**Background**
Casual restaurants are short of staff to carry dishes from the kitchen. They want a restaurant waiter robot: a small waiter figure on wheels, with a head, a face and two arms that hold a tray in front of it. It follows a magnetic strip, 30 to 50 mm wide, already laid on the floor, and reads 125 kHz cards at the tables. Guests take the dishes off themselves.

**Goals**
- Carry 10 kg of dishes on the restaurants' canteen trays, 510 x 314 mm, with the edge of whatever holds them 650 to 850 mm above the floor.
- Travel at 0.7 m/s and work for 5 hours on a charge.
- Speed up and slow down at no more than 0.5 m/s² in normal running, because soup is served.
- Halt before a person in its way. If it does touch someone, push with no more than 150 N.
- Stay standing when a guest presses 150 N down anywhere on the tray's edge.
- Show a face 900 to 1,250 mm up, near the eyes of seated guests.

**Constraints**
- At most 800 mm wide, 1,000 mm long and 50 kg empty.
- Indoor floors, level, with joints of up to 2 mm, and a ramp of 1 in 12 at some kitchen doors.
- Steam, spills and daily wiping. Whatever holds the dishes must come off for washing.
- Supply of 24 V, to suit the chargers in stock.
- 150 robots a year. Materials and bought parts should stay under 2,000 euros each, and all tooling together under 15,000 euros.
- The maker is a sheet-metal and welding shop that assembles by hand. It does not laminate glass fibre, and its tumbler takes nothing longer than 300 mm.

## Design

**What the tray does to the robot**

The tray has to be in front of the body, so the load hangs far forward. I use a catering pan of 600 x 360 x 70 mm, whose floor of 548 x 318 takes the canteen tray. With its rim at 740 mm, its front edge is 617 mm ahead of the body's axis. The pieces add up to about 48 kg, so the loaded robot weighs about 58 kg, or 568 N.

Two cases govern. A guest pressing 150 N on a front corner tries to tip the robot and bends one arm. A 2 mm floor joint under the loaded front wheels asks most of the drives.

**Where the wheels stand**

Two driven wheels of 125 mm steer by their difference in speed and turn the robot on the spot. Under the body's axis, they would have the empty robot's centre of mass within about two centimetres of the axle. It would then need casters behind as well as in front, and on a rigid frame an uneven floor could lift the drive wheels.

I set the axle 110 mm behind the body's axis instead, with two 75 mm casters in front. Loaded, the centre of mass lies about 173 mm ahead of the axle, and the trailing casters touch down 286 mm ahead. The drive wheels keep 568 x 113 / 286 = 224 N.

Three small rollers inside the front hem run 2.5 mm clear of the floor. The middle one is 260 mm ahead of the body's axis, and they take over when someone leans on the pan. Two glides behind the tail catch the robot at about 5.3 degrees if it rocks back. Inside the hem, 250 mm behind the body's axis, they would let the empty robot topple at about 90 N pushed at the head, short of a fifth of its weight, or 94 N. They stand at 290 mm instead, on a tongue of the base plate that leaves through a notch in the skirt's hem. The foot of the ramp comes up to 16 mm there, and they are 17 mm up.

**Batteries as ballast**

Five hours at an estimated 70 W is 350 Wh. Two sealed lead blocks of 12 V, 22 Ah in series hold 528 Wh.

A lithium pack would save about 9 kg, but from 107 mm behind the body's axis, where weight helps. With the robot dipped onto its rollers, the corner force that tips it loaded would fall from about 190 N to about 130 N, under the 150 N asked. Lead is also cheaper, so it wins twice.

The batteries alone don't quite do it. They give about 170 N, and with all 10 kg of dishes on the quarter of the tray nearest that corner, only about 145 N. Three steel plates of 240 x 54 x 6.35 mm, 1.9 kg together, therefore lie on the base plate's tail, 108 mm behind the axle. They bring the 170 N to about 190 N, and the 145 N to about 165 N.

**Drives**

Each wheel has a 40 W brushed motor at 3,000 rpm and a 25:1 spur gearhead. That gives 0.127 N m x 25 x 0.85 = 2.7 N m at 120 rpm, which is 0.79 m/s and 86 N of pull from both. At the current limit they give 3.9 N m each, or 125 N.

The ramp asks 47 N for the slope and about 14 N for rolling, or 1.9 N m a wheel. The 2 mm joint asks roughly 110 N, which is within the peak but needs a grip of about 0.5 from the tyres.

The wheel is keyed straight on the gearhead's 15 mm shaft. Even with the whole loaded robot on two wheels, that shaft carries 285 N against a rating of 450 N.

**Arms that don't move**

Powered shoulders would have to hold 59 N x 437 mm = 26 N m each, all day, to lift a pan that is already at table height. They add motors, brakes and cost for no service. The arms are fixed.

Each is a steel tube of 38 x 1.2 mm, mitred at the elbow and welded into a shoulder stub. With the corner push on one arm alone, the tube sees 110 N m where it leaves the stub. Its section modulus is 1,237 mm³, so the stress is 89 MPa, against 235 MPa at S235's yield.

Four M6 screws and two 4 mm dowels on a 66 mm circle join the stub to the frame. Without any friction, 120 N m puts 1.8 kN on each dowel, or 145 MPa in shear. Sheet covers give the arm its shape and carry no dishes.

The frame is welded square tube: four tall posts and two short ones of 20 x 1.2 mm, two rails, and a cross beam of 40 x 2 mm between the shoulders. It stands on a 4.76 mm steel base plate.

**Shells for 150 a year**

Injection moulds for shells of this size would use up the tooling money, and the shop does not laminate. Skirt and chest are therefore vacuum-formed from ABS, with 3 mm walls. The skirt flares by 3 degrees so that it leaves its tool.

The head is a ball with a small flat. It would lock on a forming tool, so it is rotomoulded in PVC. The drum between skirt and chest is plain round, which suits the shop: 1.52 mm aluminium, cut, rolled and welded.

The hands join a sloping tube, a pan rim, a button and a socket in one free shape. They are printed in PA12, and so are the small holders. Brackets and panels are laser-cut and bent. The drive brackets and the sensor plate are tumbled; base plate, arm covers and hatch are too large for that, so their edges are broken on a mill or router.

**Following, seeing and stopping**

Eight Hall sensors span the strip 207 mm ahead of the axle, with a card reader behind them. The plate under them is aluminium, so the strip's field passes through. The casters run at 76 mm on either side of the strip's middle.

Three ultrasonic rangers look out from the drum, and three distance sensors watch the pan's path. Slowing from 0.7 to 0.07 m/s at 0.3 m/s² takes 0.8 m, so the robot exceeds 0.07 m/s only while 1.1 m is reported clear.

The front of the pan is a bought sensing edge. At 0.1 m/s the robot would carry 0.29 J, and over the edge's 4 mm that would peak near 2 x 0.29 / 0.004 = 145 N, with no room for the push of the motors' rotors. At the creep of 0.07 m/s the peak is 0.7 times that, or about 100 N. The edge and the stop button turn off the motor bridges, and relays short the motors.

**Leads, assembly and service**

The controller stands on an upright panel facing the rear hatch, and two combs give most leads a slot of their own. Leads to the hands run inside the beam, stubs and arm tubes. An M8 plug at each hand serves the pan.

The floor sensors, rollers, glides and ballast plates go on the base plate first, then the frame. Drives, panel, skirt, drum and chest follow, then arms, head and pan. The batteries go in last.

Four screws from below let a whole drive drop out with the shells in place, once its two leads are unplugged at the controller. One wing nut and a plug free a battery, which leaves through the hatch. Four screws and two plugs release the pan. Four more free the sensor housings under its corners, and nothing is glued to it.

**Check against the brief**

- Payload of 10 kg: met in the arm tubes; with the pan it puts 23 N m, or 19 MPa of the 235, in each. How far the nylon hands creep under it has to be worked out.
- Tray edge: met, 740 mm within 650 to 850. Canteen tray: fits, 510 x 314 in 548 x 318 mm.
- Strip and cards: read from 26 mm above the floor; to be tested with strips of 30 and 50 mm.
- Speed: met, 0.79 m/s at rated motor speed against 0.7.
- Five hours: not shown. The 528 Wh are a new pack's over 20 hours; what a faster drain and age leave has to be worked out against the estimated 350 Wh, and tested.
- Acceleration: met, 0.3 of 0.5 m/s². An emergency stop is harsher and may spill soup.
- Halting before people: to be tested.
- Contact force: about 100 N at the pan's front from the robot's own mass at the creep. The motors' rotors push on through the 25:1 gearing and use up some of the 50 N to spare; to be tested. Missed at speed: if someone steps in front of it at 0.7 m/s, it carries 14 J, and would need 2 x 14 / 150 = 0.19 m of give. Where it must drive slower, or how its sensors can look wider, is still open. Missed elsewhere: the skirt has no bumper, the pan's sides have plain trim and swing out in a turn, the steel tongue stands 15 mm out behind it, and the hands stand out beyond the sensing edge. All four need sensing edges too. How these follow the round hem, the tongue and the hands, and how they are wired into the pan edge's loop, has to be worked out.
- 150 N on the tray's edge: standing is met on paper. The level figure of 235 N at a corner drops to an estimated 190 N once the robot has dipped onto its rollers, and to about 165 N with all the dishes near that corner. The stub's 1.5 mm wall round the arm tube and the nylon hands are unproven at that push. Both need a sum, then a test.
- Face: met, eyes at 1,054 mm within 900 to 1,250.
- Size: met, 707 of 800 mm wide and 923 of 1,000 mm long.
- Mass: first estimated at 40 kg, about 48 kg by adding up the pieces. That leaves 2 kg for the brakes, a wider stand, the splash covers and the further sensing edges, so the 50 kg aren't shown until these are added up and the robot is weighed.
- Ramp: climbing is met, 61 N against 86 N. At the foot the middle roller meets the slope before the casters and carries the front; to be tested. Holding is missed: there is no brake, so it creeps if stopped there. Each drive wheel needs a spring-applied brake shoe above its tyre, as only 24 mm are free between the motors' encoders, and a hand release that staff can reach from outside. The spring's force, the linkage and its mounting have to be worked out; its hold on a wet tyre is to be tested.
- Joints of 2 mm: marginal in torque and grip; to be tested. If it sticks, it needs larger front casters.
- Washing: met, the pan comes off. 24 V: met.
- Steam, spills and wiping: to be tested, as the drum's grille and sensor holes and the hatch's vents are open. They need splash covers that pass sound, infrared light and air; the model has none yet.
- Cost: not costed; before release, parts must be priced against 2,000 euros and tooling against 15,000. Fixed arms, lead batteries, formed shells and brushed motors serve it.

One more weak spot: about 41 N pushed back at the head starts the empty robot rocking onto its tail glides. From there its 470 N act 244 mm ahead of the glides, and hold it against a steady 108 N at eye height, 1.06 m up. That is more than a fifth of its weight, or 94 N. A sudden shove is to be tested.

Pushed sideways at that height, the empty robot is weaker. Its weight then acts about 187 mm inside the line from a drive wheel to a side roller, and holds it against only 470 x 187 / 1,060 = 83 N. Pushed obliquely back, over a drive wheel and a glide, it withstands about 90 N. Both are short of the 94 N, so its stand must be widened at the sides; how has to be worked out.

Next:

1. Work out the brakes, the wider stand, the splash covers and the sensing edges for skirt, pan sides, tongue and hands, and put them into the model that follows, which has none of them yet.
2. Settle where it must drive slower or how its sensors can look wider, then add up mass, width and length again.
3. Release it only with all of these in and tested.

design.py (build123d, millimetres) builds the pieces and their assembly, and ends with product, the parts list, where each made piece names the folder of its shop programs. Its other words: bodies: what moves as one, the first standing still; joins: how the copies of a body hold; joints: a tree, each at 0 in the pose drawn; couples: gears, screws, belts and cables; rolls: how it runs on the floor; cables: drawn only; order: each copy with the way it comes from, and how far; show: about six seconds of the product at work; along: threaded on before the wire is fixed; carries: the load of its use; yearly: how many are made in a year; spec: the ratings, loads, sizes and flows of such a product; drives: what moves each axis; tools: tool points with their payload; unit: two parts of one bought reducer or screw. Part 1 of 4:

FILE: design.py
"""Restaurant waiter robot: a strip follower on two driven wheels that holds a serving pan in two fixed arms. It faces -y; its left is +x."""

from functools import cache
from math import asin, cos, degrees, radians, sin, sqrt, tan

from build123d import *


# ---------------------------------------------------------------- stock and holes
T16, T14, T11, T7, T3 = 1.52, 1.9, 3.04, 4.76, 6.35  # sheet and plate, by gauge
CLEAR = {3: 3.4, 4: 4.5, 5: 5.5, 6: 6.6, 2.9: 3.2}  # clearance holes
PILOT = {2.2: 1.7, 2.9: 2.3}  # holes for tapping screws
CLINCH, RIVET_NUT = {4: (5.4, 7.9), 5: (6.4, 8.7)}, (6, 11, 4)  # self-clinching nuts: hole, body; M4 rivet nut: hole, length, plain length
LEAD = 0.5  # lead-in chamfers
EDGE_BREAK = 0.3  # on cut edges that a hand meets; it is left out of the solids
STANDOFF_D, PCB_T, PCB_HOLE, PCB_CORNER_R = 4.2, 1.6, 3.2, 2

# ---------------------------------------------------------------- skirt, drum and chest
SKIRT_Z0, SKIRT_Z1, SKIRT_EYE_R = 23, 266, 196
SKIRT_KNEE_R, SKIRT_KNEE_A, SKIRT_FLANK_R = 45, 65, 125
HEM_H, HEM_STEP, HEM_BLEND = 32, 1.5, 4
SKIRT_DRAFT = 3  # it has to leave its forming tool
SKIRT_SCREW_R, SKIRT_SCREW_A, CLEAT_A = 207, (30, -30), (90, 135, -135, -90)
CLEAT_W, CLEAT_L, CLEAT_H, CLEAT_SCREW_Z = 20, 24, 22, 14
DRUM_R, DRUM_Z1 = 224, 645
SEAM, SEAM_A = 0.2, -142  # welded and dressed
RANGER_A, RANGER_Z, CAN_D, CAN_L, CAN_PITCH = (0, 40, -40), 352, 16, 12, 26
RANGER_BOARD, RANGER_HOLES, RANGER_HOLDER = (20, 45), ((-7.5, -20.5), (7.5, 20.5)), (28, 56)  # HC-SR04
SPEAKER_Z, SPEAKER_D, SPEAKER_W, SPEAKER_PITCH, SPEAKER_BACK = 600, 46, 53, 43, 210
GRILLE_D, GRILLE_RINGS, MIC_X, MIC_D, MIC_L = 3, ((7, 6), (14, 12), (20, 16)), -38, 9.7, 5
HATCH_Z, HATCH_H, HATCH_A, HATCH_LAP, HATCH_LAP_A, HATCH_SCREW_A, HATCH_SCREW_Z = 437, 306, 30, 14, 4, 32, (-130, 0, 130)
VENT, VENT_PITCH, VENT_ROWS = (5, 40), 14, (-105, 105)
CHARGE_A, CHARGE_Z, CHARGE_D = 130, 310, 16  # GX16 socket
WALL = 3
CHEST_Z0, LAP_H, LAP_PLAY, LAP_TAPER, LAP_SCREW_A = 625, 25, 2, 0.5, (60, 135, -135, -60)  # hidden by the pan
LAP_BLOCK_A, LAP_LEDGE = 8, 5
CHEST_ROWS = ((0, 735, 4.5, 223), (0, 827, 9, 213))  # y, z, tilt, radius; the last is the crease
DOME_ROW = (4, 866, 12, 193)
CHEST_EYE_D = 230
BACK_Y, BACK_Z, BACK_TILT, BACK_LOW = 194, 775, 4, -85  # flat for the controls
KEYPAD_V, KEYPAD, KEYPAD_SLOT = -30, (70, 77), (22, 10)
READOUT_V, READOUT, READOUT_EARS = 40, (46, 27), 29
BUTTON_U, BUTTON_V, STOP_D, KEY_SWITCH_D = 64, 25, 22, 19

# ---------------------------------------------------------------- collar and head
COLLAR_Z, COLLAR_TILT, COLLAR_R, COLLAR_PCD, COLLAR_SCREWS = 925, 15, 176, 306, 8
BAND_R, BAND_H, BAND_GAP = 163, 30, 0.5
PILLAR_STUD = 9
NECK_EYE, HEAD_PCD, HEAD_EDGE_R = (176, 80, 24), 160, 8  # the eyes go in and out through collar plate and head
HEAD_Z, HEAD_R = 1036, 148
VISOR_TILT, VISOR_W, VISOR_H, VISOR_TIP, VISOR_T, VISOR_LAP = 12, 272, 144, -7, 2, 6
EYE_PITCH, EYE_W, EYE_T, EYE_UP, EYE_Y, EYE_DOT = 92, 60, 9, 18, -76, 5
EYE_BOARD, EYE_HOLES, EYE_SOCKET = (160, 84), (16, 48), (-46, -36)  # the socket's tails come through below the matrix
HEAD_BRACKET_W, HEAD_BRACKET_TOP, HEAD_BRACKET_TOE, HEAD_BRACKET_PITCH = 40, 50, 69, 22

# ---------------------------------------------------------------- arms, hands and pan
SHOULDER_Z, ARM_X, ARM_W = 778, 308, 76
UPPER_A, UPPER_L, UPPER_H = 24, 95, 48  # slope, length of the core's axis, half depth
FORE_A, FORE_L, FORE_H = 7, 152, 40
ARM_BEND_R, ARM_LIP, ARM_SCREW_IN = 3, 17, 10
LIP_SEAT, COVER_PLAY = 0.04, 1.2  # the cover lies on the upper lips, and clears the lower ones and the wrist plate
UPPER_SCREW, FORE_SCREWS = 42, (45, 130)
STUB_D, STUB_WALL = 88.9, 1.5
STUB_END, STUB_RECESS, STUB_PLAY, SHOULDER_PCD, SHOULDER_EYE_D, BEAM_END_D = 28, 3, 2, 66, 24, 79
CORE_D, WRIST_RING_D = 38, 64
CORE_WALL, CORE_START, CORE_L, CORE_SLOT = 1.2, 37, 345, 8
HAND_Y, HAND_IN, HAND_TOP, THUMB_X = -405, 8, 12, 287
HAND_OUTLINE = ((0, 85), (29, 64), (49, 22), (53, -15), (38, -52), (0, -70))  # half of the top face
HAND_ROWS = ((HAND_TOP, 1), (-5, 0.99), (-25, 0.92), (-45, 0.78), (-62, 0.57), (-72, 0.36), (-76, 0.2))  # height over the rim, size
HAND_BOSS, HAND_CROWN, HAND_GROOVE, HAND_EDGE_R, TOUCH_D = (32, 62, 3), (20, 44), (4, 1.2), 2.5, 16
HAND_WALL, HAND_MOUTH_R, HAND_SCREW_S, HAND_FLOAT, TOUCH_L = 2, 0.6, 300, 2.5, 12
HAND_WASHER, HAND_SEAT_W, HAND_SEAT_T = (4.3, 12, 1.6), 13, 6  # a thick DIN 7349 washer bridges the screw's slot in the nylon
WRIST_PLUG, WRIST_PLUG_S = (18, 7, 28), 240
NOSE_AT, NOSE_SOCKET, NOSE_FLANGE, PAN_PLUG, PLUG_THREAD = (-16, -68, -16), (10, 12), (12, 2), (10, 26), (8, 6)  # IEC 61076-2-104 M8 connector under the pan's rim
PAN_W, PAN_L, PAN_H, PAN_Y, PAN_Z, PAN_T = 600, 360, 70, -437, 740, 0.76
PAN_FLOOR, PAN_DRAFT, PAN_CORNER_R, PAN_FLOOR_R, PAN_RIM_R, PAN_EDGE_R, PAN_LIP = (548, 318), 5, 44, 20, 4, 6, 4
PAN_SCREW_Y, PAN_SCREW_UP = (79, -3), 45
PAD, PAD_T, PAN_HOLE, PAN_WASHER, RIM_PLAY, RIM_FLARE = (104, 22), 2, 6.5, (4.2, 10, 1.2), 2, (20, 2)
TRIM_W, TRIM_GRIP, TRIM_UP, TRIM_DOWN, TRIM_SIDE_L = 8, 4, 2, 8, 136
TRIM_PINCH, TRIM_BARB = 0.3, (0.9, 0.7)  # its lips pinch the rim, and a barb catches behind the turned-down edge
GUARD_L, GUARD_T, GUARD_PLAY = 36, 12, 0.3
GUARD_SCREWS, GUARD_INSERT, GUARD_GROOVE = ((29, 9), (9, 29)), (3, 4, 5), (18, 3)  # the rear screw, the inserts and the groove for the edge's lead
NEAR_SENSOR, NEAR_TOE, NEAR_IN = (18, 8, 12), 18, (16, 4)  # distance sensor in each corner guard, turned toward the middle
MIDDLE_Z, MIDDLE_WINDOW = 565, (17, 7)  # a third one looks ahead from the drum, under the pan
TRAY, TRAY_CUT, TRAY_FOOT, TRAY_H, TRAY_FLARE = (510, 314), (36, 70), 18, 44, 18
DISH_AT, DISH, DISH_H = (-76, 14), (280, 236), 28
CUP_AT, CUP_D, CUP_H = (130, -38), 126, 82

# ---------------------------------------------------------------- chassis
BASE_Z, BASE_R, BASE_W, BASE_TAIL_W, BASE_SPINE = 22, 275, 388, 336, 20
DRIVE_WINDOW, SENSOR_WINDOW, WINDOW_R = 94, (150, 88), 6
POST_X, FRONT_POST_Y, REAR_POST_Y, POST_W, POST_WALL = 108, -105, 28, 20, 1.2
FOOT, FOOT_PITCH = (64, 24), 46
DECK_R0, DECK_R1, DECK_LUG_W, DECK_LUG_END = 194, 220, 32, 179
SHELF_W, SHELF_WINDOW, SHELF_POST_AT, DRIVER_EYE_D = 192, (50, 90), (60, 175), 12
BEAM_W, BEAM_L, BEAM_WALL, BEAM_EYE_D = 40, 366, 2, 20
AXLE_Y, TRACK, WHEEL_D, WHEEL_W, TREAD = 110, 400, 125, 32, 8  # the wheels stand as far back as the skirt lets them
HUB_RIM, HUB_WEB, HUB_BOSS_D = 4, 6, 30
GEAR_X, GEAR_W, GEAR_L, GEAR_OFFSET, GEAR_PCD, GEAR_BOSS_D, RATIO = 174, 90, 60, 18, 104, 36, 25  # 90 mm gearhead
SHAFT_D, SHAFT_COLLAR_D, SHAFT_TAP_L, GEAR_TAP_L = 15, 18, 12, 14
KEY_W, KEY_SINK, KEY_RISE, KEY_L = 5, 3, 2.3, 20  # DIN 6885 5 x 5
MOTOR_D, MOTOR_L, ENCODER_D, ENCODER_L = 64, 90, 40, 12
MOTOR_FLANGE, ROTOR_SHAFT, PINION, PINION_GRIP = 8, (8, 16), (14, 44), 0.02
BRACKET_X, BRACKET_W, BRACKET_TOE, BRACKET_GAP, BRACKET_SCREWS, DOWEL_D = 130, 130, 36, (56, 88), (52, 112), 4
FRONT_CASTER_AT, FRONT_CASTER = (76, -200), (75, 25, 100, 24)  # wheel, width, height, trail; they run on both sides of the floor strip
CASTER_PLATE, CASTER_PITCH, CASTER_T, RACE_T, SWING_PLAY = 60, 46, 2.5, 7, 4
BRIDGE_W, CHEEK_H, CHEEK_NOSE = 68, 64, 20
NOSE_LEG_W, NOSE_DROP = 30, 14
ROLLER_AT, ROLLER, ROLLER_GAP = ((0, -260), (166, -194), (-166, -194)), (36, 14), 2.5  # anti-tip rollers inside the hem, just clear of floor and strip
ROLLER_CASE, ROLLER_WALL, ROLLER_PITCH = (19, 22), 2, 32
GLIDE_AT, GLIDE, GLIDE_STUD = (60, 290), (20, 5), (6, 5)  # they keep the hem off the floor, and clear the foot of a ramp of 1 in 12
TONGUE = (150, 60)  # it holds the glides out behind the hem
BALLAST, BALLAST_Y, BALLAST_PITCH, BALLAST_COUNT = (240, 54), 218, 180, 3  # plates on the base plate's tail
BATTERY, BATTERY_Y, BATTERY_GAP, TERMINAL = (181, 77, 167), 107, 14, (72, -27)  # 12 V 22 Ah blocks, side by side over the drive wheels, ends to the hatch
TRAY_LIP, BATTERY_PLAY, BATTERY_SCREW_PITCH, BAR, TIE_ROD_L, TIE_ROD_TAIL = 20, 3, 150, (60, 44, 12), 210, 10
BATTERY_PAD, BATTERY_PAD_Z, BATTERY_SPACER, BATTERY_SPACER_PITCH = (60, 12), 13, (20, 15), 44  # sponge takes up the blocks' 2 mm of tolerance
STRAP_W, STRAP_T, STRAP_PITCH, HANDLE_H = 25, 1.2, 100, 30

# ---------------------------------------------------------------- electrics
SENSOR_Y, SENSOR_PLATE, SENSOR_SCREWS = -71, (184, 108), (168, 24)
STRIP_Y, STRIP_BOARD, STRIP_HOLES, STRIP_SOCKET = -97, (142, 30), (132, 20), (-40, 8)
READER_Y, READER, READER_HOLES, READER_WINDOW, READER_SLIT = -55, (70, 42), (62, 34), (48, 34), 2
PANEL_Z, PANEL_H, PANEL_LIP, PANEL_SCREW_PITCH = 478, 286, 28, 250
BOARD_V, BOARD, BOARD_HOLES, SOCKET_V, LANE_PITCH, LANES = 62, (200, 110), (94, 70), 48, 16, 12
VOICE_AT, VOICE, VOICE_HOLES, GROMMET_AT, GROMMET_D = (56, -75), (54, 44), (46, 36), (6, -75), 14
FUSE_Y, FUSE_HOLDER, FUSE_LEAD_PITCH = 17, (16, 40, 14), 32  # on each block, beside its plus post
BATTERY_SOCKET_Z, BATTERY_SOCKET, BATTERY_SOCKET_EARS, BATTERY_PLUG, BATTERY_PLUG_IN = 525, (16, 22, 18), (17, 3), (9, 16, 30), 8  # on each rear post
LANE_Y, COMB, COMB_T, COMB_SLOT, COMB_SCREW_PITCH, COMB_SCREW_IN = -51, (204, 44), 4, 8, 150, 17
PLUG = {  # socket with its plug: XT30, Molex Micro-Fit 3.0, JST VH and XH
    "XT30": (10.2, 5.2, 18), "MF2": (9.7, 5.8, 17.6), "MF3": (12.7, 5.8, 17.6), "VH2": (7.9, 8.5, 16),
    "XH2": (7.4, 5.8, 10), "XH4": (12.4, 5.8, 10), "XH5": (14.9, 5.8, 10), "XH6": (17.4, 5.8, 10),
}
POWER_PINS = {"XT30": (5, 1.8), "VH2": (3.96, 1.7)}  # pitch, hole
SOCKETS = {  # controller: lane, row, kind. Only leads with the same pin-out share a kind, so a swapped lead does no harm
    "right ranger": (11, -1, "XH4"), "front ranger": (10, -1, "XH4"), "voice": (9, -1, "XH4"), "strip": (8, -1, "XH6"),
    "reader": (7, -1, "XH4"), "right encoder": (6, -1, "XH4"), "left encoder": (5, -1, "XH4"), "right motor": (4, -1, "VH2"),
    "left motor": (3, -1, "VH2"), "battery": (2, -1, "XT30"), "charger": (1, -1, "MF3"), "left ranger": (0, -1, "XH4"),
    "middle sensor": (10, 1, "XH4"), "stop": (9, 1, "XH2"), "keypad": (8, 1, "XH4"), "right hand": (7, 1, "XH5"), "left hand": (5, 1, "XH5"),
    "readout": (4, 1, "XH4"), "eyes": (3, 1, "XH6"), "key": (1, 1, "MF2"),
}
PLUG_PIECE = {"XT30": "Supply plug", "MF2": "Switch plug", "MF3": "Charger plug", "VH2": "Power plug", "XH2": "Loop plug", "XH4": "Signal plug", "XH5": "Arm plug", "XH6": "Bus plug"}

# ---------------------------------------------------------------- derived sizes and frames
DECK = BASE_Z + T7  # top of the base plate
AXLE_Z = WHEEL_D / 2
RAIL_Z = SHOULDER_Z - BEAM_W / 2 - POST_W
POST_L = RAIL_Z - DECK - T7
SHELF_Z = SKIRT_Z1 - WALL  # top of the deck ring
SHELF_POST_L = SHELF_Z - T11 - DECK - T7
RAIL_L = REAR_POST_Y - FRONT_POST_Y + POST_W
DRUM_IN = DRUM_R - T16
CLEAT_R = sqrt(DRUM_IN**2 - (CLEAT_W / 2) ** 2)
RANGER_BACK = DRUM_R - CAN_L - 0.5
CHEST_R = DRUM_R + LAP_PLAY + WALL
LAP_Z = (CHEST_Z0 + DRUM_Z1) / 2
LAP_R = CHEST_R - LAP_TAPER * (LAP_Z - CHEST_Z0) / LAP_H
STUB_BORE = STUB_D - 2 * STUB_WALL
SHOULDER_X = BEAM_L / 2 + T3  # where arm and frame meet
STUB_X0 = SHOULDER_X - STUB_RECESS - ARM_X
ELBOW_A = UPPER_A - FORE_A
HUB_D = WHEEL_D - 2 * TREAD
HUB_X = (TRACK - WHEEL_W) / 2
SHAFT_STEPS = (HUB_X - GEAR_X, HUB_X - GEAR_X + WHEEL_W - 0.5)  # the wheel's seat on the gearhead's shaft
BRIDGE_Z = FRONT_CASTER[2]
ROLLER_AXLE = ROLLER_GAP + ROLLER[0] / 2 - BASE_Z
BATTERY_PITCH = BATTERY[1] + BATTERY_GAP
BATTERY_TOP = SHELF_Z + T14 + STRAP_T + BATTERY[2]
BATTERY_BED = (BATTERY_PITCH + BATTERY[1] + 2 * (BATTERY_PLAY + T14), BATTERY[0] + 2 * (BATTERY_PLAY + T14))  # over the tray's lips
PANEL_W = 2 * POST_X + POST_W
PANEL_Y = FRONT_POST_Y + POST_W / 2
HEAD_BRACKET_Y = EYE_Y + PCB_T + 8  # its rear face
HEAD_DROP = (HEAD_Z - COLLAR_Z) * cos(radians(COLLAR_TILT))  # ball centre over the collar plate

UP = (Align.CENTER, Align.CENTER, Align.MIN)
DOWN = (Align.CENTER, Align.CENTER, Align.MAX)
FLIP = Rot(180, 0, 0)
SIDES = [Rot(0, 0, 0), Rot(0, 0, 180)]  # left, right
ON_AXLE = [Pos(0, AXLE_Y) * side for side in SIDES]
REARWARD = Location(Plane((0, 0, 0), x_dir=(-1, 0, 0), z_dir=(0, 1, 0)))  # z to the rear, y up
FORWARD = Location(Plane.XZ)  # z to the front, y up
TILT = Rot(COLLAR_TILT, 0, 0)
COLLAR = Pos(0, 0, COLLAR_Z) * TILT
CHEST_TOP = COLLAR * Pos(0, 0, -T14 - BAND_H)
BACK = Pos(0, BACK_Y, BACK_Z) * Rot(BACK_TILT, 0, 0) * REARWARD
HEAD = Pos(0, 0, HEAD_Z)
ON_COLLAR = Pos(0, (HEAD_Z - COLLAR_Z) * sin(radians(COLLAR_TILT)))  # the middle of the head's floor
HEAD_SEAT = COLLAR * ON_COLLAR
HEAD_FLOOR = HEAD.inverse() * HEAD_SEAT
FACE = Rot(-VISOR_TILT, 0, 0) * FORWARD
EYES = Pos(0, EYE_Y, HEAD_Z + EYE_UP) * REARWARD
UPPER = Rot(UPPER_A, 0, 0)
FORE = UPPER * Pos(0, -UPPER_L, 0) * Rot(-ELBOW_A, 0, 0)
ARMS = [Pos(ARM_X, 0, SHOULDER_Z), Pos(-ARM_X, 0, SHOULDER_Z)]
HANDS = [Pos(ARM_X, HAND_Y, PAN_Z), Pos(-ARM_X, HAND_Y, PAN_Z)]
PAN = Pos(0, PAN_Y, PAN_Z)
PAN_WALLS = [Pos(s * PAN_FLOOR[0] / 2, 0, -PAN_H) * Rot(0, s * PAN_DRAFT, 0) * Pos(0, 0, PAN_SCREW_UP) * Rot(0, -s * 90, 0) for s in (1, -1)]  # z into the pan
PANEL = Pos(0, PANEL_Y, PANEL_Z) * REARWARD
CONTROLLER = PANEL * Pos(0, BOARD_V, 8)
SENSORS = Pos(0, SENSOR_Y, BASE_Z - T14)
TOUCH_S = (-HAND_Y - UPPER_L * cos(radians(UPPER_A))) / cos(radians(FORE_A))  # along the forearm to under the touch button


def axial(x, z=AXLE_Z):
    """A frame on a crosswise axis: z outward, x up."""
    return Location(Plane((x, 0, z), x_dir=(0, 0, 1), z_dir=(1, 0, 0)))


def radial(angle, r, z):
    """A frame on the round body, angle degrees from the front: z outward, y up."""
    return Rot(0, 0, angle) * Pos(0, -r, z) * FORWARD


def grid(w, h):
    return [Pos(i * w / 2, j * h / 2) for j in (-1, 1) for i in (-1, 1)]


def ring(pcd, count=4, start=45):
    return [Pos(pcd / 2 * cos(a := radians(start + 360 * i / count)), pcd / 2 * sin(a)) for i in range(count)]


def lane_u(lane):
    return (lane - (LANES - 1) / 2) * LANE_PITCH


def holes(places, d, reach=8):
    """Holes through the walls that lie within reach of each place."""
    with Locations(*places):
        Cylinder(d / 2, 2 * reach, mode=Mode.SUBTRACT)


def nearest(vertices, point):
    return vertices.sort_by_distance((*point, 0))[0]


def folded(plane, line, t):
    """The section of a sheet, t thick, folded along this centre line with an inside radius of t."""
    points = [Vector(p) for p in line]
    normals = [(b - a).normalized().rotate(Axis.Z, 90) for a, b in zip(points, points[1:])]
    mitres = [normals[0], *[(m + n) / (1 + m.dot(n)) for m, n in zip(normals, normals[1:])], normals[-1]]
    left, right = ([p + m * s * t / 2 for p, m in zip(points, mitres)] for s in (1, -1))
    with BuildSketch(plane) as section:
        Polygon(*[(p.X, p.Y) for p in right + left[::-1]], align=None)
        for i in range(1, len(points) - 1):
            inner, outer = (left, right) if normals[i - 1].cross(normals[i]).Z > 0 else (right, left)
            fillet(nearest(section.vertices(), (inner[i].X, inner[i].Y)), t)
            fillet(nearest(section.vertices(), (outer[i].X, outer[i].Y)), 2 * t)
    return section.sketch


def profile(points):
    """Half the section of a round piece, as (radius, z)."""
    with BuildSketch(Plane.XZ) as section:
        Polygon(*points, align=None)
    return section.sketch


def square_tube(w, wall):
    with BuildSketch() as section:
        RectangleRounded(w, w, 2 * wall)
        RectangleRounded(w - 2 * wall, w - 2 * wall, wall, mode=Mode.SUBTRACT)
    return section.sketch


def curved_panel(r, t, half_angle, height, corner):
    """A rolled sheet of outside radius r with round corners, centred on the front."""
    with BuildPart() as panel:
        with BuildSketch():
            with BuildLine():
                outer = CenterArc((0, 0), r, -90 - half_angle, 2 * half_angle)
                inner = CenterArc((0, 0), r - t, -90 - half_angle, 2 * half_angle)
                Line(outer @ 0, inner @ 0)
                Line(outer @ 1, inner @ 1)
            make_face()
        extrude(amount=height / 2, both=True)
        fillet(panel.edges().filter_by(GeomType.LINE).filter_by(lambda e: e.length < 2 * t), corner)
    return panel.part


# ================================================================ hole patterns that two pieces share
POSTS = [Pos(s * POST_X, y) for y in (FRONT_POST_Y, REAR_POST_Y) for s in (-1, 1)]
SHELF_POSTS = [Pos(s * SHELF_POST_AT[0], SHELF_POST_AT[1]) for s in (-1, 1)]
FEET = POSTS + SHELF_POSTS
FOOT_HOLES = [Pos(s * FOOT_PITCH / 2, 0) for s in (-1, 1)]
DOWEL_HOLES = [Pos(0, s * BRACKET_SCREWS[1] / 2) for s in (-1, 1)]
BATTERY_HOLES = [Pos(0, s * BATTERY_SCREW_PITCH / 2) for s in (-1, 1)]
ROLLERS = [Pos(x, y, BASE_Z) for x, y in ROLLER_AT]
ROLLER_HOLES = [Pos(s * ROLLER_PITCH / 2, 0) for s in (-1, 1)]
GLIDE_HOLES = [Pos(s * GLIDE_AT[0], GLIDE_AT[1]) for s in (1, -1)]
BALLAST_HOLES = [Pos(s * BALLAST_PITCH / 2, 0) for s in (-1, 1)]
BASE_M4_HOLES = [Pos(*at) * p for at in ROLLER_AT for p in ROLLER_HOLES] + [Pos(0, SENSOR_Y) * p for p in grid(*SENSOR_SCREWS)]
FRONT_CASTERS = [Pos(s * FRONT_CASTER_AT[0], FRONT_CASTER_AT[1], BRIDGE_Z) for s in (1, -1)]
GEAR_HOLES = [Pos(GEAR_OFFSET, 0) * p for p in ring(GEAR_PCD)]
SKIRT_HOLES = [Rot(0, 0, a) * Pos(0, -SKIRT_SCREW_R) for a in CLEAT_A + SKIRT_SCREW_A]
SHOULDER_HOLES, SHOULDER_DOWELS = ring(SHOULDER_PCD, start=0), ring(SHOULDER_PCD, 2)
COLLAR_HOLES = ring(COLLAR_PCD, COLLAR_SCREWS, 90)  # the first lies under the ball: its pillar stays on the plate and only bears on the chest
HEAD_HOLES = ring(HEAD_PCD)
HEAD_BRACKET_HOLES = [Pos(s * HEAD_BRACKET_PITCH / 2, -HEAD_PCD / 2) for s in (-1, 1)]
PANEL_HOLES = grid(2 * POST_X, PANEL_SCREW_PITCH)
CONTROLLER_HOLES = [Pos(i * BOARD_HOLES[0], j * BOARD_HOLES[1] / 2) for j in (-1, 1) for i in (-1, 0, 1)]
BATTERY_SOCKET_HOLES = [Pos(0, s * BATTERY_SOCKET_EARS[0]) for s in (-1, 1)]
PAN_CORNERS = [Pos(s * PAN_W / 2, -PAN_L / 2) for s in (1, -1)]
GUARD_HOLES = [corner * Pos(-s * x, y) for corner, s in zip(PAN_CORNERS, (1, -1)) for x, y in GUARD_SCREWS]
COMB_HOLES = [Pos(s * COMB_SCREW_PITCH / 2, 0) for s in (-1, 1)]
COMB_SEATS = [Pos(0, PANEL_Y + COMB_SCREW_IN, PANEL_Z + z) for z in (T14 - PANEL_H / 2, PANEL_H / 2)]
READOUT_HOLES = [Pos(s * READOUT_EARS, 0) for s in (-1, 1)]
HATCH_HOLES = [(s * HATCH_SCREW_A, z) for s in (-1, 1) for z in HATCH_SCREW_Z]


def cover_holes(side):
    """The screws of an arm's cover, on its outer face; side 1 is the left arm."""
    x = side * (ARM_SCREW_IN - ARM_W / 2)
    return [UPPER * Pos(x, -UPPER_SCREW, UPPER_H), *[FORE * Pos(x, -s, FORE_H) for s in FORE_SCREWS]]


# ================================================================ chassis
def swing_room(caster):
    """The width of the gap in which a caster swivels."""
    d, _, _, trail = caster
    return d + 2 * (trail + SWING_PLAY)


def make_base_plate():
    """Its ends back the skirt's hem and carry the anti-tip rollers, and a tongue holds the glides out behind; each drive drops out through its window. Its tapped holes are as long as a nut's."""
    with BuildPart() as plate:
        with BuildSketch() as outline:
            Circle(BASE_R)
            Rectangle(BASE_W, 2 * BASE_R, mode=Mode.INTERSECT)
            with Locations(*[(s * FRONT_CASTER_AT[0], FRONT_CASTER_AT[1]) for s in (-1, 1)]):
                Circle(swing_room(FRONT_CASTER) / 2, mode=Mode.SUBTRACT)
            with Locations(*[(s * BASE_W / 2, REAR_POST_Y) for s in (-1, 1)]):
                Rectangle(BASE_W - BASE_TAIL_W, BASE_R, align=(Align.CENTER, Align.MIN), mode=Mode.SUBTRACT)
            with Locations(*[side * Pos(BASE_SPINE / 2, 0) for side in ON_AXLE]):
                Rectangle(BASE_W, DRIVE_WINDOW, align=(Align.MIN, Align.CENTER), mode=Mode.SUBTRACT)
            fillet(outline.vertices(), WINDOW_R)
            with Locations(*[(x, y + ROLLER[0] / 2 + 2) for x, y in ROLLER_AT]):
                RectangleRounded(ROLLER_CASE[0] + 0.6, BASE_R, 2.5, align=(Align.CENTER, Align.MAX), mode=Mode.SUBTRACT)
            fillet([corner for corner in outline.vertices(Select.LAST) if Vector(corner).length > BASE_R - 0.01], 2)
            with Locations((0, SENSOR_Y)):
                RectangleRounded(*SENSOR_WINDOW, 3, mode=Mode.SUBTRACT)
            with Locations((0, GLIDE_AT[1] + 12)):
                RectangleRounded(*TONGUE, 8, align=(Align.CENTER, Align.MAX))
        extrude(amount=T7)
        holes([side * Pos(BRACKET_X, 0) * p for side in ON_AXLE for p in grid(*BRACKET_SCREWS)], 5)
        holes([side * Pos(BRACKET_X, 0) * p for side in ON_AXLE for p in DOWEL_HOLES], DOWEL_D)
        holes([foot * p for foot in FEET for p in FOOT_HOLES], 5)
        holes(GLIDE_HOLES, GLIDE_STUD[0])
        holes([Pos(0, BALLAST_Y) * p for p in BALLAST_HOLES], 5)
        holes(BASE_M4_HOLES, 4)
    return plate.part


def make_ballast_plate():
    """One of a stack on the base plate's tail, against a push on the pan's front."""
    with BuildPart() as plate:
        with BuildSketch():
            RectangleRounded(*BALLAST, 6)
        extrude(amount=T3)
        holes(BALLAST_HOLES, CLEAR[5])
    return plate.part


def make_drive_bracket():
    """An L that carries gearmotor and wheel. Its toes bear on the base plate from below, so four screws let the whole drive down inside the skirt."""
    x, axle = GEAR_X - BRACKET_X + T7 / 2, AXLE_Z - BASE_Z
    top = axle + GEAR_OFFSET + GEAR_W / 2
    with BuildPart() as bracket:
        extrude(folded(Plane.XZ, [(-BRACKET_TOE, -T7 / 2), (x, -T7 / 2), (x, top)], T7), BRACKET_W / 2, both=True)
        with BuildSketch(Plane.YZ):
            half = [(BRACKET_W / 2, -T7), (BRACKET_W / 2, 4 * T7), (GEAR_W / 2 + 2, axle), (GEAR_W / 2 + 2, top)]
            Polygon(*half, *[(-y, z) for y, z in half[::-1]], align=None)
        extrude(amount=2 * x, both=True, mode=Mode.INTERSECT)
        with BuildSketch():
            with Locations((-BRACKET_TOE, 0)):
                RectangleRounded(2 * BRACKET_GAP[0], BRACKET_GAP[1], 10)
        extrude(amount=-T7, mode=Mode.SUBTRACT)
        fillet(bracket.edges().filter_by(Axis.X).group_by(Axis.Z)[-1] + bracket.edges().filter_by(Axis.Z).group_by(Axis.X)[0], 5)
        holes([axial(x, axle)], GEAR_BOSS_D + 0.4)
        holes([axial(x, axle) * p for p in GEAR_HOLES], CLEAR[6])
        holes(grid(*BRACKET_SCREWS), CLEAR[5])
        holes(DOWEL_HOLES, DOWEL_D + 0.1)
    return bracket.part


def make_caster_bridge():
    """A shelf over the two front casters; its cheeks reach back to the front posts."""
    x, post, bend = POST_X + (POST_W + T11) / 2, FRONT_POST_Y - FRONT_CASTER_AT[1], 3 * T11
    with BuildPart() as bridge:
        extrude(folded(Plane.XZ, [(-x, CHEEK_H), (-x, T11 / 2), (x, T11 / 2), (x, CHEEK_H)], T11), 2 * post, both=True)
        with BuildSketch(Plane.YZ) as cheek:
            end = post + POST_W / 4
            Polygon((-BRIDGE_W / 2, 0), (BRIDGE_W / 2, 0), (BRIDGE_W / 2, bend), (end, bend), (end, CHEEK_H), (post - POST_W, CHEEK_H), (-BRIDGE_W / 2, CHEEK_NOSE), align=None)
            fillet([corner for corner in cheek.vertices() if corner.Y > 1], T11 - 1)
        extrude(amount=2 * x, both=True, mode=Mode.INTERSECT)
        holes([Pos(s * FRONT_CASTER_AT[0], 0) * p for s in (-1, 1) for p in grid(CASTER_PITCH, CASTER_PITCH)], CLINCH[5][0])
    return bridge.part


def make_nose_plate():
    """A T across the front of the caster bridge. Its leg stands on the base plate's tongue, and takes the load of the middle roller into the frame."""
    x, leg = POST_X + POST_W / 2 + T11, NOSE_LEG_W / 2
    half = [(leg, DECK - BRIDGE_Z), (leg, -NOSE_DROP), (x, -NOSE_DROP), (x, CHEEK_NOSE)]
    with BuildPart() as plate:
        with BuildSketch() as outline:
            Polygon(*half, *[(-u, v) for u, v in half[::-1]], align=None)
            fillet(outline.vertices(), 3)
        extrude(amount=T7)
    return plate.part


def channel(length, width, height, t):
    """A U along x, open upward, on z = 0."""
    y = (width - t) / 2
    with BuildPart() as u:
        extrude(folded(Plane.YZ, [(-y, height), (-y, t / 2), (y, t / 2), (y, height)], t), length / 2, both=True)
        fillet(u.edges().filter_by(Axis.Y).group_by(Axis.Z)[-1], min(height / 3, 10))
    return u.part


def make_battery_tray():
    """Its lips are level with the hatch's sill: each block is lifted over them by its handle and drawn straight out."""
    x, y = ((size - T14) / 2 for size in BATTERY_BED)
    with BuildPart() as tray:
        extrude(folded(Plane.YZ, [(-y, TRAY_LIP), (-y, T14 / 2), (y, T14 / 2), (y, TRAY_LIP)], T14), x - 3 * T14, both=True)
        extrude(folded(Plane.XZ, [(-x, TRAY_LIP), (-x, T14 / 2), (x, T14 / 2), (x, TRAY_LIP)], T14), y - 3 * T14, both=True)
        holes(BATTERY_HOLES, CLEAR[4])
        holes([Pos()], CLEAR[6])
    return tray.part


def make_battery_bar():
    with BuildPart() as bar:
        add(channel(*BAR, T14))
        holes([Pos()], CLEAR[6])
    return bar.part


def make_sensor_plate():
    """Aluminium, so that the Hall sensors see the strip through it; slit, so that it is no shorted turn round the card reader's coil."""
    with BuildPart() as plate:
        with BuildSketch():
            RectangleRounded(*SENSOR_PLATE, 8)
            with Locations((0, READER_Y - SENSOR_Y)):
                RectangleRounded(*READER_WINDOW, 4, mode=Mode.SUBTRACT)
                Rectangle(READER_SLIT, SENSOR_PLATE[1], align=(Align.CENTER, Align.MIN), mode=Mode.SUBTRACT)
        extrude(amount=T14)
        holes(grid(*SENSOR_SCREWS), CLEAR[4])
        holes([Pos(s * (POST_X - FOOT_PITCH / 2), FRONT_POST_Y - SENSOR_Y) for s in (-1, 1)], CLEAR[6])  # clear the tips of the foot screws
        holes([Pos(0, STRIP_Y - SENSOR_Y) * p for p in grid(*STRIP_HOLES)] + [Pos(0, READER_Y - SENSOR_Y) * p for p in grid(*READER_HOLES)], STANDOFF_D)
    return plate.part


# ================================================================ frame
def make_foot():
    with BuildPart() as foot:
        with BuildSketch():
            RectangleRounded(*FOOT, 4)
        extrude(amount=T7)
        holes(FOOT_HOLES + [Pos()], CLEAR[5])  # the middle one vents the post
    return foot.part


def make_shelf_post():
    with BuildPart() as post:
        extrude(square_tube(POST_W, POST_WALL), SHELF_POST_L)
    return post.part


def make_rear_post():
    with BuildPart() as post:
        extrude(square_tube(POST_W, POST_WALL), POST_L)
        holes([Pos(0, POST_W / 2, BATTERY_SOCKET_Z - DECK - T7) * REARWARD * p for p in BATTERY_SOCKET_HOLES], RIVET_NUT[0], 3)
    return post.part


def make_front_post():
    with BuildPart() as post:
        extrude(square_tube(POST_W, POST_WALL), POST_L)
        holes([Pos(0, POST_W / 2, PANEL_Z + s * PANEL_SCREW_PITCH / 2 - DECK - T7) * REARWARD for s in (-1, 1)], RIVET_NUT[0], 3)
    return post.part


def make_deck_ring():
    """It carries skirt and drum, and behind the rear posts the batteries' shelf. A straight driver reaches the feet through its eyes."""
    with BuildPart() as deck:
        with BuildSketch():
            Circle(DECK_R1)
            Circle(DECK_R0, mode=Mode.SUBTRACT)
            with Locations(*[(s * POST_X, -DECK_LUG_END) for s in (-1, 1)]):
                RectangleRounded(DECK_LUG_W, DECK_LUG_END + FRONT_POST_Y + DECK_LUG_W / 2, 6, align=(Align.CENTER, Align.MIN))
            with Locations((0, REAR_POST_Y)):
                Rectangle(DECK_R0 + DECK_R1, DECK_LUG_W)
                Rectangle(SHELF_W, DECK_R0 + 1 - REAR_POST_Y, align=(Align.CENTER, Align.MIN))
            with Locations(*[(s * BATTERY_PITCH / 2, BATTERY_Y) for s in (-1, 1)]):
                RectangleRounded(*SHELF_WINDOW, WINDOW_R, mode=Mode.SUBTRACT)
            with Locations(*POSTS):
                RectangleRounded(POST_W + 0.4, POST_W + 0.4, 2, mode=Mode.SUBTRACT)
        extrude(amount=T11)
        holes([foot * p for foot in FEET[2:] for p in FOOT_HOLES], DRIVER_EYE_D)
        holes(SKIRT_HOLES, 3)
        holes([Pos(0, BATTERY_Y) * p for p in BATTERY_HOLES], 4)
        holes([Pos(0, BATTERY_Y)], 6)
    return deck.part


def make_top_rail():
    with BuildPart() as rail:
        extrude(square_tube(POST_W, POST_WALL), RAIL_L / 2, both=True)
    return rail.part


def make_shoulder_beam():
    with BuildPart() as beam:
        extrude(square_tube(BEAM_W, BEAM_WALL), BEAM_L / 2, both=True)
        holes([Rot(0, 90, 0)], BEAM_EYE_D, BEAM_W)
    return beam.part


def make_beam_end():
    """The shoulder stub slips over it, with room all round for the weld of its flange; two dowels place the arm."""
    with BuildPart() as end:
        Cylinder(BEAM_END_D / 2, T3, align=UP)
        Hole(SHOULDER_EYE_D / 2)
        holes(SHOULDER_HOLES, 6)
        holes(SHOULDER_DOWELS, DOWEL_D)
    return end.part


def make_electronics_panel():
    y = (PANEL_H - T14) / 2
    with BuildPart() as panel:
        extrude(folded(Plane.YZ, [(-y, PANEL_LIP), (-y, T14 / 2), (y, T14 / 2), (y, PANEL_LIP)], T14), PANEL_W / 2, both=True)
        fillet(panel.edges().filter_by(Axis.Y).group_by(Axis.Z)[-1], 8)
        holes(PANEL_HOLES, CLEAR[4])
        holes([Pos(0, BOARD_V) * p for p in CONTROLLER_HOLES] + [Pos(*VOICE_AT) * p for p in grid(*VOICE_HOLES)], STANDOFF_D)
        holes([Pos(*GROMMET_AT)], GROMMET_D)
        holes([Pos(0, 0, COMB_SCREW_IN) * p * FORWARD for p in COMB_HOLES], CLINCH[4][0], PANEL_H)
    return panel.part


def make_cable_comb():
    with BuildPart() as comb:
        with BuildSketch() as outline:
            with Locations((0, -8)):
                RectangleRounded(*COMB, 4, align=(Align.CENTER, Align.MIN))
            with Locations(*[(lane_u(i), LANE_Y - PANEL_Y - COMB_SCREW_IN + COMB[1] / 2 - COMB_SLOT / 2) for i in range(LANES)]):
                SlotOverall(COMB[1], COMB_SLOT, rotation=90, mode=Mode.SUBTRACT)
        extrude(amount=COMB_T)
        holes(COMB_HOLES, CLEAR[4])
    return comb.part


# ================================================================ skirt, drum and chest
def skirt_line(inset):
    """The skirt's outline from its top to its hem: start and end of the knee, end of the flank, start and end of the step to the hem's band, hem."""
    a, foot = radians(SKIRT_KNEE_A), radians(90 - SKIRT_DRAFT)
    knee = Vector(DRUM_R, SKIRT_Z1 - SKIRT_KNEE_R)
    flank = knee - Vector(sin(a), cos(a)) * (SKIRT_FLANK_R - SKIRT_KNEE_R)
    waist = flank + Vector(sin(foot), cos(foot)) * (SKIRT_FLANK_R - inset)
    band = SKIRT_Z0 + HEM_H - inset * HEM_STEP / HEM_BLEND / 2
    wall = [Vector(waist.X + (waist.Y - z) / tan(foot) + out, z) for z, out in ((band + HEM_BLEND, 0), (band, HEM_STEP), (SKIRT_Z0, HEM_STEP))]
    return knee + Vector(0, SKIRT_KNEE_R - inset), knee + Vector(sin(a), cos(a)) * (SKIRT_KNEE_R - inset), waist, *wall


def skirt_notch():
    """The room for the battery tray in the skirt's top."""
    with BuildSketch() as notch:
        with Locations((0, BATTERY_Y)):
            RectangleRounded(BATTERY_BED[0] + 5, BATTERY_BED[1] + 5, 10)
    return notch.sketch


def make_skirt():
    with BuildPart() as skirt:
        with BuildSketch(Plane.XZ):
            with BuildLine():
                for inset in (0, WALL):
                    top, knee, waist, *step, hem = skirt_line(inset)
                    Line((SKIRT_EYE_R, top.Y), top)
                    RadiusArc(top, knee, SKIRT_KNEE_R - inset)
                    RadiusArc(knee, waist, SKIRT_FLANK_R - inset)
                    Polyline(waist, *step, hem)
                Line((SKIRT_EYE_R, SKIRT_Z1), (SKIRT_EYE_R, SKIRT_Z1 - WALL))
                Line(skirt_line(0)[-1], hem)
            make_face()
        revolve(axis=Axis.Z)
        extrude(skirt_notch(), SKIRT_Z1, mode=Mode.SUBTRACT)
        with Locations((0, GLIDE_AT[1], 0)):
            Box(TONGUE[0] + 4, 60, DECK + 2, align=UP, mode=Mode.SUBTRACT)  # the hem's notch over the base plate's tongue
        holes([Pos(0, 0, SKIRT_Z1) * p for p in SKIRT_HOLES], CLEAR[3])
    return skirt.part


def make_cleat():
    """Its foot clamps the skirt; the drum is screwed to its upright."""
    y = SKIRT_SCREW_R - CLEAT_R + T11 / 2
    with BuildPart() as cleat:
        extrude(folded(Plane.YZ, [(y, CLEAT_H), (y, T11 / 2), (y - T11 / 2 + CLEAT_L, T11 / 2)], T11), CLEAT_W / 2, both=True)
        fillet(cleat.edges().filter_by(Axis.Y).group_by(Axis.Z)[-1] + cleat.edges().filter_by(Axis.Z).group_by(Axis.Y)[-1], 4)
        holes([Pos()], CLEAR[3], 4)
        holes([Pos(0, y, CLEAT_SCREW_Z) * FORWARD], 3, 3)
    return cleat.part


def hoop(r, height):
    """A rolled shell on z = 0, with its seam toward the back."""
    with BuildPart() as shell:
        with Locations(Rot(0, 0, SEAM_A - 90)):
            Cylinder(r, height, align=UP)
            Cylinder(r - T16, height, align=UP, mode=Mode.SUBTRACT)
            Box(r + 1, SEAM, height, align=(Align.MIN, Align.CENTER, Align.MIN), mode=Mode.SUBTRACT)
    return shell.part


def grille():
    return [Pos(), *[p for r, count in GRILLE_RINGS for p in ring(2 * r, count, 0)]]


def make_drum():
    with BuildPart() as drum:
        with Locations((0, 0, SKIRT_Z1)):
            add(hoop(DRUM_R, DRUM_Z1 - SKIRT_Z1))
        with Locations(Pos(0, 0, HATCH_Z) * Rot(0, 0, 180)):
            add(curved_panel(DRUM_R + 1, T16 + 2, HATCH_A, HATCH_H, 20), mode=Mode.SUBTRACT)
        holes([radial(a, DRUM_R, RANGER_Z + s * CAN_PITCH / 2) for a in RANGER_A for s in (-1, 1)], CAN_D + 0.5)
        holes([radial(degrees(asin(p.position.X / DRUM_R)), DRUM_R, SPEAKER_Z + p.position.Y) for p in grille() + [Pos(MIC_X, 0)]], GRILLE_D)
        with BuildSketch(Plane(radial(0, DRUM_R + 1, MIDDLE_Z))):
            SlotOverall(*MIDDLE_WINDOW)
        extrude(amount=-4, mode=Mode.SUBTRACT)
        holes([radial(CHARGE_A, DRUM_R, CHARGE_Z)], CHARGE_D + 0.2)
        holes([radial(a, DRUM_R, SKIRT_Z1 + CLEAT_SCREW_Z) for a in CLEAT_A], CLEAR[3])
        holes([radial(a, DRUM_R, LAP_Z) for a in LAP_SCREW_A] + [radial(180 + a, DRUM_R, HATCH_Z + z) for a, z in HATCH_HOLES], CLINCH[4][0])
    return drum.part


def make_hatch():
    r = DRUM_R + T16
    with BuildPart() as hatch:
        add(curved_panel(r, T16, HATCH_A + HATCH_LAP_A, HATCH_H + 2 * HATCH_LAP, 12))
        holes([radial(a, r, z) for a, z in HATCH_HOLES], CLEAR[4])
        with BuildSketch(*[Plane(radial(degrees(i * VENT_PITCH / r), r + 1, z)) for i in range(-4, 5) for z in VENT_ROWS]):
            SlotOverall(VENT[1], VENT[0], rotation=90)
        extrude(amount=-4, mode=Mode.SUBTRACT)
    return hatch.part


def make_ranger_holder():
    with BuildPart() as holder:
        with Locations((0, 0, RANGER_BACK)):
            Box(*RANGER_HOLDER, 20, align=UP)
        Cylinder(DRUM_IN, 2 * RANGER_HOLDER[1], rotation=(90, 0, 0), mode=Mode.INTERSECT)
        holes([Pos(0, s * CAN_PITCH / 2, RANGER_BACK) for s in (-1, 1)], CAN_D + 0.5, 20)
        holes([Pos(*p, RANGER_BACK) for p in RANGER_HOLES], PILOT[2.2], 7)
    return holder.part


def make_speaker_holder():
    """It holds the speaker, the microphone beside it and the middle distance sensor below."""
    with BuildPart() as holder:
        with BuildSketch(Plane.XY.offset(SPEAKER_BACK)):
            RectangleRounded(SPEAKER_W + 4, SPEAKER_W + 4, 6)
            with Locations((MIC_X + 4, 0)):
                SlotOverall(26, 18)
            with Locations((0, MIDDLE_Z - SPEAKER_Z)):
                RectangleRounded(NEAR_SENSOR[0] + 8, NEAR_SENSOR[1] + 10, 2)
        extrude(amount=20)
        Cylinder(DRUM_IN, 2 * SPEAKER_W, rotation=(90, 0, 0), mode=Mode.INTERSECT)
        holes([Pos(0, 0, SPEAKER_BACK)], SPEAKER_D, 20)
        holes([Pos(0, 0, SPEAKER_BACK) * p for p in grid(SPEAKER_PITCH, SPEAKER_PITCH)], PILOT[2.9], 9)
        holes([Pos(MIC_X, 0, SPEAKER_BACK)], MIC_D + 0.2, MIC_L)
        holes([Pos(MIC_X, 0, SPEAKER_BACK)], 4, 20)
        with Locations((0, MIDDLE_Z - SPEAKER_Z, SPEAKER_BACK)):
            Box(NEAR_SENSOR[0] + 0.4, NEAR_SENSOR[1] + 0.4, 20, align=UP, mode=Mode.SUBTRACT)
    return holder.part


@cache
def chest_body(inset):
    """A barrel that narrows to a slanted crease, a low dome from there to the collar, and a flat on the back."""
    row = lambda y, z, tilt, r, back, sink: (Plane(Pos(0, y + back * inset, z - sink * inset) * Rot(tilt, 0, 0)), r)  # each row moves along its wall's normal
    lap, crease = (Plane.XY.offset(CHEST_Z0 + LAP_H), CHEST_R - LAP_TAPER), row(*CHEST_ROWS[1], 0, 0.45)
    barrel = [(*lap, 1), (*row(*CHEST_ROWS[0], 0, 0), 1), (*crease, 0.95)]
    dome = [(*crease, 0.95), (*row(*DOME_ROW, 0.15, 0.6), 0.8), (Plane(CHEST_TOP * Pos(0, -0.2 * inset, -inset)), BAND_R + 2, 0.35)]
    with BuildPart() as body:
        with Locations((0, 0, CHEST_Z0)):
            Cone(CHEST_R - inset, lap[1] - inset, LAP_H, align=UP)
        for rows in (barrel, dome):
            for plane, r, share in rows:
                with BuildSketch(plane):
                    Circle(r - share * inset)
            loft()
        with BuildSketch(Plane(BACK * Rot(0, -90, 0))) as flat:
            low = BACK_LOW - 0.4 * inset
            Polygon((-inset, low), (60 - inset, low - 60), (60, 200), (-inset, 200), align=None)
            fillet(nearest(flat.vertices(), (-inset, low)), 12 + inset)
        extrude(amount=CHEST_R, both=True, mode=Mode.SUBTRACT)
    return body.part

def make_chest():
    with BuildPart() as chest:
        add(chest_body(0))
        add(chest_body(WALL), mode=Mode.SUBTRACT)
        holes([CHEST_TOP], CHEST_EYE_D)
        holes([CHEST_TOP * p for p in COLLAR_HOLES[1:]], CLEAR[4], 5)
        holes([axial(0, SHOULDER_Z)], STUB_D + 2 * STUB_PLAY, CHEST_R + 1)
        holes([radial(a, LAP_R, LAP_Z) for a in LAP_SCREW_A], CLEAR[5])
        holes([BACK * Pos(BUTTON_U, BUTTON_V)], STOP_D + 0.5)
        holes([BACK * Pos(-BUTTON_U, BUTTON_V)], KEY_SWITCH_D + 0.5)
        holes([BACK * Pos(0, READOUT_V) * p for p in READOUT_HOLES], CLEAR[3])
        with BuildSketch(Plane(BACK)):
            with Locations((0, READOUT_V)):
                RectangleRounded(*READOUT, 3.5)
            with Locations((0, KEYPAD_V)):
                RectangleRounded(*KEYPAD_SLOT, 3.5)
        extrude(amount=2 * WALL, both=True, mode=Mode.SUBTRACT)
    return chest.part


def make_lap_block():
    """One of four in the chest's rim: it fills the lap under a screw and stands on the drum's edge. Between them the rim is free to flex."""
    r, top, lead_in = DRUM_R + 0.05, DRUM_Z1 + LAP_LEDGE, 4
    wall = lambda z: CHEST_R - WALL - LAP_TAPER * (z - CHEST_Z0) / LAP_H
    with BuildPart() as block:
        with BuildSketch(Plane(Rot(0, 0, -90 - LAP_BLOCK_A / 2) * FORWARD)):
            Polygon((r + 1, CHEST_Z0), (wall(CHEST_Z0), CHEST_Z0), (wall(top), top), (r - LAP_LEDGE, top), (r - LAP_LEDGE, DRUM_Z1), (r, DRUM_Z1), (r, CHEST_Z0 + lead_in), align=None)
        revolve(axis=Axis.Z, revolution_arc=LAP_BLOCK_A)
        holes([radial(0, DRUM_R, LAP_Z)], CLEAR[5])
    return block.part


# ================================================================ collar and head
def make_collar_plate():
    """It carries the head and the eyes; all three lift off together once seven of its screws are out."""
    with BuildPart() as plate:
        with BuildSketch():
            Circle(COLLAR_R)
            with Locations(ON_COLLAR):
                RectangleRounded(*NECK_EYE, mode=Mode.SUBTRACT)
        extrude(amount=-T14)
        holes(COLLAR_HOLES + [ON_COLLAR * p for p in HEAD_HOLES + HEAD_BRACKET_HOLES], CLEAR[4])
    return plate.part


def make_collar_band():
    with BuildPart() as band:
        add(hoop(BAND_R, BAND_H - BAND_GAP))
    return band.part


def lens(inset):
    """The visor's outline, a pointed oval, on the plane of the face."""
    with BuildSketch(Plane(FACE)) as outline:
        with BuildLine():
            for s in (1, -1):
                ThreePointArc((-VISOR_W / 2, VISOR_TIP), (0, s * VISOR_H / 2), (VISOR_W / 2, VISOR_TIP))
        make_face()
        if inset:
            offset(amount=-inset)
        fillet(outline.vertices(), 8 if inset else 2)
    return outline.sketch


@cache
def head_body(inset):
    """A ball with a flat where it stands on the collar."""
    r, floor = HEAD_R - inset, inset - HEAD_DROP
    with BuildPart() as ball:
        with BuildSketch(Plane(TILT * Rot(0, 0, 90) * FORWARD)) as half:
            Circle(r)
            with Locations((0, floor)):
                Rectangle(r, 2 * r, align=(Align.MIN, Align.MIN), mode=Mode.INTERSECT)
            fillet(nearest(half.vertices(), (r, floor)), HEAD_EDGE_R - inset)
        revolve(axis=TILT.z_axis)
    return ball.part


def make_head():
    """Dark inside, so that only the eyes show through the visor."""
    with BuildPart() as head:
        add(head_body(0))
        add(head_body(WALL), mode=Mode.SUBTRACT)
        extrude(lens(VISOR_LAP), HEAD_R + 1, dir=Plane(FACE).z_dir, mode=Mode.SUBTRACT)
        with BuildSketch(Plane(HEAD_FLOOR)):
            RectangleRounded(*NECK_EYE)
        extrude(amount=2 * WALL, both=True, mode=Mode.SUBTRACT)
        holes([HEAD_FLOOR * p for p in HEAD_HOLES + HEAD_BRACKET_HOLES], CLEAR[4], 5)
    return head.part


def make_visor():
    with BuildPart() as visor:
        Sphere(HEAD_R + VISOR_T, rotation=(0, 0, 90))
        Sphere(HEAD_R, rotation=(0, 0, 90), mode=Mode.SUBTRACT)
        extrude(lens(0), 2 * HEAD_R, dir=Plane(FACE).z_dir, mode=Mode.INTERSECT)
    return visor.part


def make_head_bracket():
    """An L from the head's floor up to the eye board; two screws free both to come out through the neck."""
    toe, y = (HEAD_FLOOR * Pos(0, -HEAD_BRACKET_TOE, WALL + T14 / 2)).position, HEAD_BRACKET_Y - T14 / 2
    heel = toe.Z + (y - toe.Y) * tan(radians(COLLAR_TILT))
    with BuildPart() as bracket:
        extrude(folded(Plane.YZ, [(toe.Y, toe.Z), (y, heel), (y, HEAD_BRACKET_TOP)], T14), HEAD_BRACKET_W / 2, both=True)
        fillet(bracket.edges().filter_by(lambda e: abs(e.length - T14) < 0.01), 5)
        holes([HEAD_FLOOR * Pos(0, 0, WALL) * p for p in HEAD_BRACKET_HOLES], CLINCH[4][0], 4)
        holes([Pos(0, y, EYE_UP) * REARWARD * p for p in grid(*EYE_HOLES)], STANDOFF_D)
    return bracket.part


# ================================================================ arms
def on_upper(s, h):
    """(y, z) of the place s along the upper arm and h above its axis."""
    p = (UPPER * Pos(0, -s, h)).position
    return p.Y, p.Z


def on_fore(s, h):
    p = (FORE * Pos(0, -s, h)).position
    return p.Y, p.Z


def elbow(inset):
    """How far along the forearm its top face meets the upper arm's."""
    return (UPPER_H - inset - (FORE_H - inset) * cos(radians(ELBOW_A))) / sin(radians(ELBOW_A))


def arm_outline(plane, inset, length=FORE_L):
    """The arm from the side: round at the shoulder, bent at the elbow."""
    upper, fore = UPPER_H - inset, FORE_H - inset
    top, under = on_fore(elbow(inset), fore), on_fore(-elbow(inset), -fore)
    with BuildSketch(plane) as outline:
        with BuildLine():
            Polyline(on_upper(0, upper), top, on_fore(length, fore), on_fore(length, -fore), under, on_upper(0, -upper))
            ThreePointArc(on_upper(0, -upper), on_upper(-upper, 0), on_upper(0, upper))
        make_face()
        fillet(nearest(outline.vertices(), top), ARM_BEND_R + inset)
        fillet(nearest(outline.vertices(), under), ARM_BEND_R + T16 - inset)
    return outline.sketch


@cache
def make_left_arm_wrap():
    side = Plane.YZ.offset(-ARM_W / 2)
    with BuildPart() as wrap:
        extrude(arm_outline(side, 0), ARM_W - T16, dir=(1, 0, 0))
        extrude(arm_outline(side, T16, FORE_L + 1), ARM_W, dir=(1, 0, 0), mode=Mode.SUBTRACT)
        holes(cover_holes(1), CLEAR[3])
    return wrap.part


def make_right_arm_wrap():
    with BuildPart() as wrap:
        mirror(make_left_arm_wrap(), Plane.YZ)
    return wrap.part


def make_arm_side():
    with BuildPart() as side:
        extrude(arm_outline(Plane.YZ, 0), T16 / 2, both=True)
    return side.part


@cache
def make_left_arm_plate():
    """The arm's inner face, saddled on the stub; it props the core at the wrist, and the cover is screwed to its upper lips."""
    x, start, end, lips, edges = -ARM_W / 2, 22, FORE_L - T11, [], []
    for up, play in ((1, LIP_SEAT), (-1, COVER_PLAY)):
        web = play + 3 * T16
        upper, fore, s = UPPER_H - web, FORE_H - web, up * elbow(web)
        reach, relief = s * cos(radians(ELBOW_A)) - up * fore * sin(radians(ELBOW_A)), 3 + up
        lips += [(UPPER, up, upper, start, UPPER_L + reach - relief), (FORE, up, fore, s + relief, end)]
        edges += [on_upper(start, up * upper), on_fore(s, up * fore), on_fore(end, up * fore)][::up]
    with BuildPart() as plate:
        with BuildSketch(Plane.YZ.offset(x)):
            Polygon(*edges, align=None)
            Circle(STUB_D / 2 + 0.1, mode=Mode.SUBTRACT)
        extrude(amount=T16, dir=(1, 0, 0))
        for frame, up, h, s0, s1 in lips:
            z = up * (h + 1.5 * T16)
            extrude(folded(Plane(frame * Pos(0, -s0, 0) * FORWARD), [(x + T16 / 2, up * (h - 2)), (x + T16 / 2, z), (x + ARM_LIP, z)], T16), s1 - s0, dir=Plane(frame * FORWARD).z_dir)
        holes(cover_holes(1), PILOT[2.9], 5)
    return plate.part


def make_right_arm_plate():
    with BuildPart() as plate:
        mirror(make_left_arm_plate(), Plane.YZ)
    return plate.part


def make_shoulder_stub():
    with BuildPart() as stub:
        with BuildSketch(Plane.YZ.offset(STUB_X0)):
            Circle(STUB_D / 2)
            Circle(STUB_BORE / 2, mode=Mode.SUBTRACT)
        extrude(amount=STUB_END - STUB_X0)
        holes([Pos(0, -STUB_D / 2, 0) * FORWARD], CORE_D + 0.4, 15)
    return stub.part


def make_stub_flange():
    with BuildPart() as flange:
        Cylinder(STUB_BORE / 2 - 0.15, T7, align=UP)
        Hole(SHOULDER_EYE_D / 2)
        holes(SHOULDER_HOLES, CLEAR[6])
        holes(SHOULDER_DOWELS, DOWEL_D + 0.1)
    return flange.part


def core(start, end, mitre):
    """A length of the arm's tube along -y, mitred where it crosses y = 0."""
    with BuildPart() as tube:
        with BuildSketch(Plane.XZ.offset(start)):
            Circle(CORE_D / 2)
            Circle(CORE_D / 2 - CORE_WALL, mode=Mode.SUBTRACT)
        extrude(amount=end - start)
        split(bisect_by=Plane(Rot(mitre, 0, 0) * FORWARD), keep=Keep.TOP if mitre > 0 else Keep.BOTTOM)
    return tube.part


def make_upper_core():
    with BuildPart() as tube:
        add(core(CORE_START - UPPER_L, CORE_D, -ELBOW_A / 2))
    return tube.part
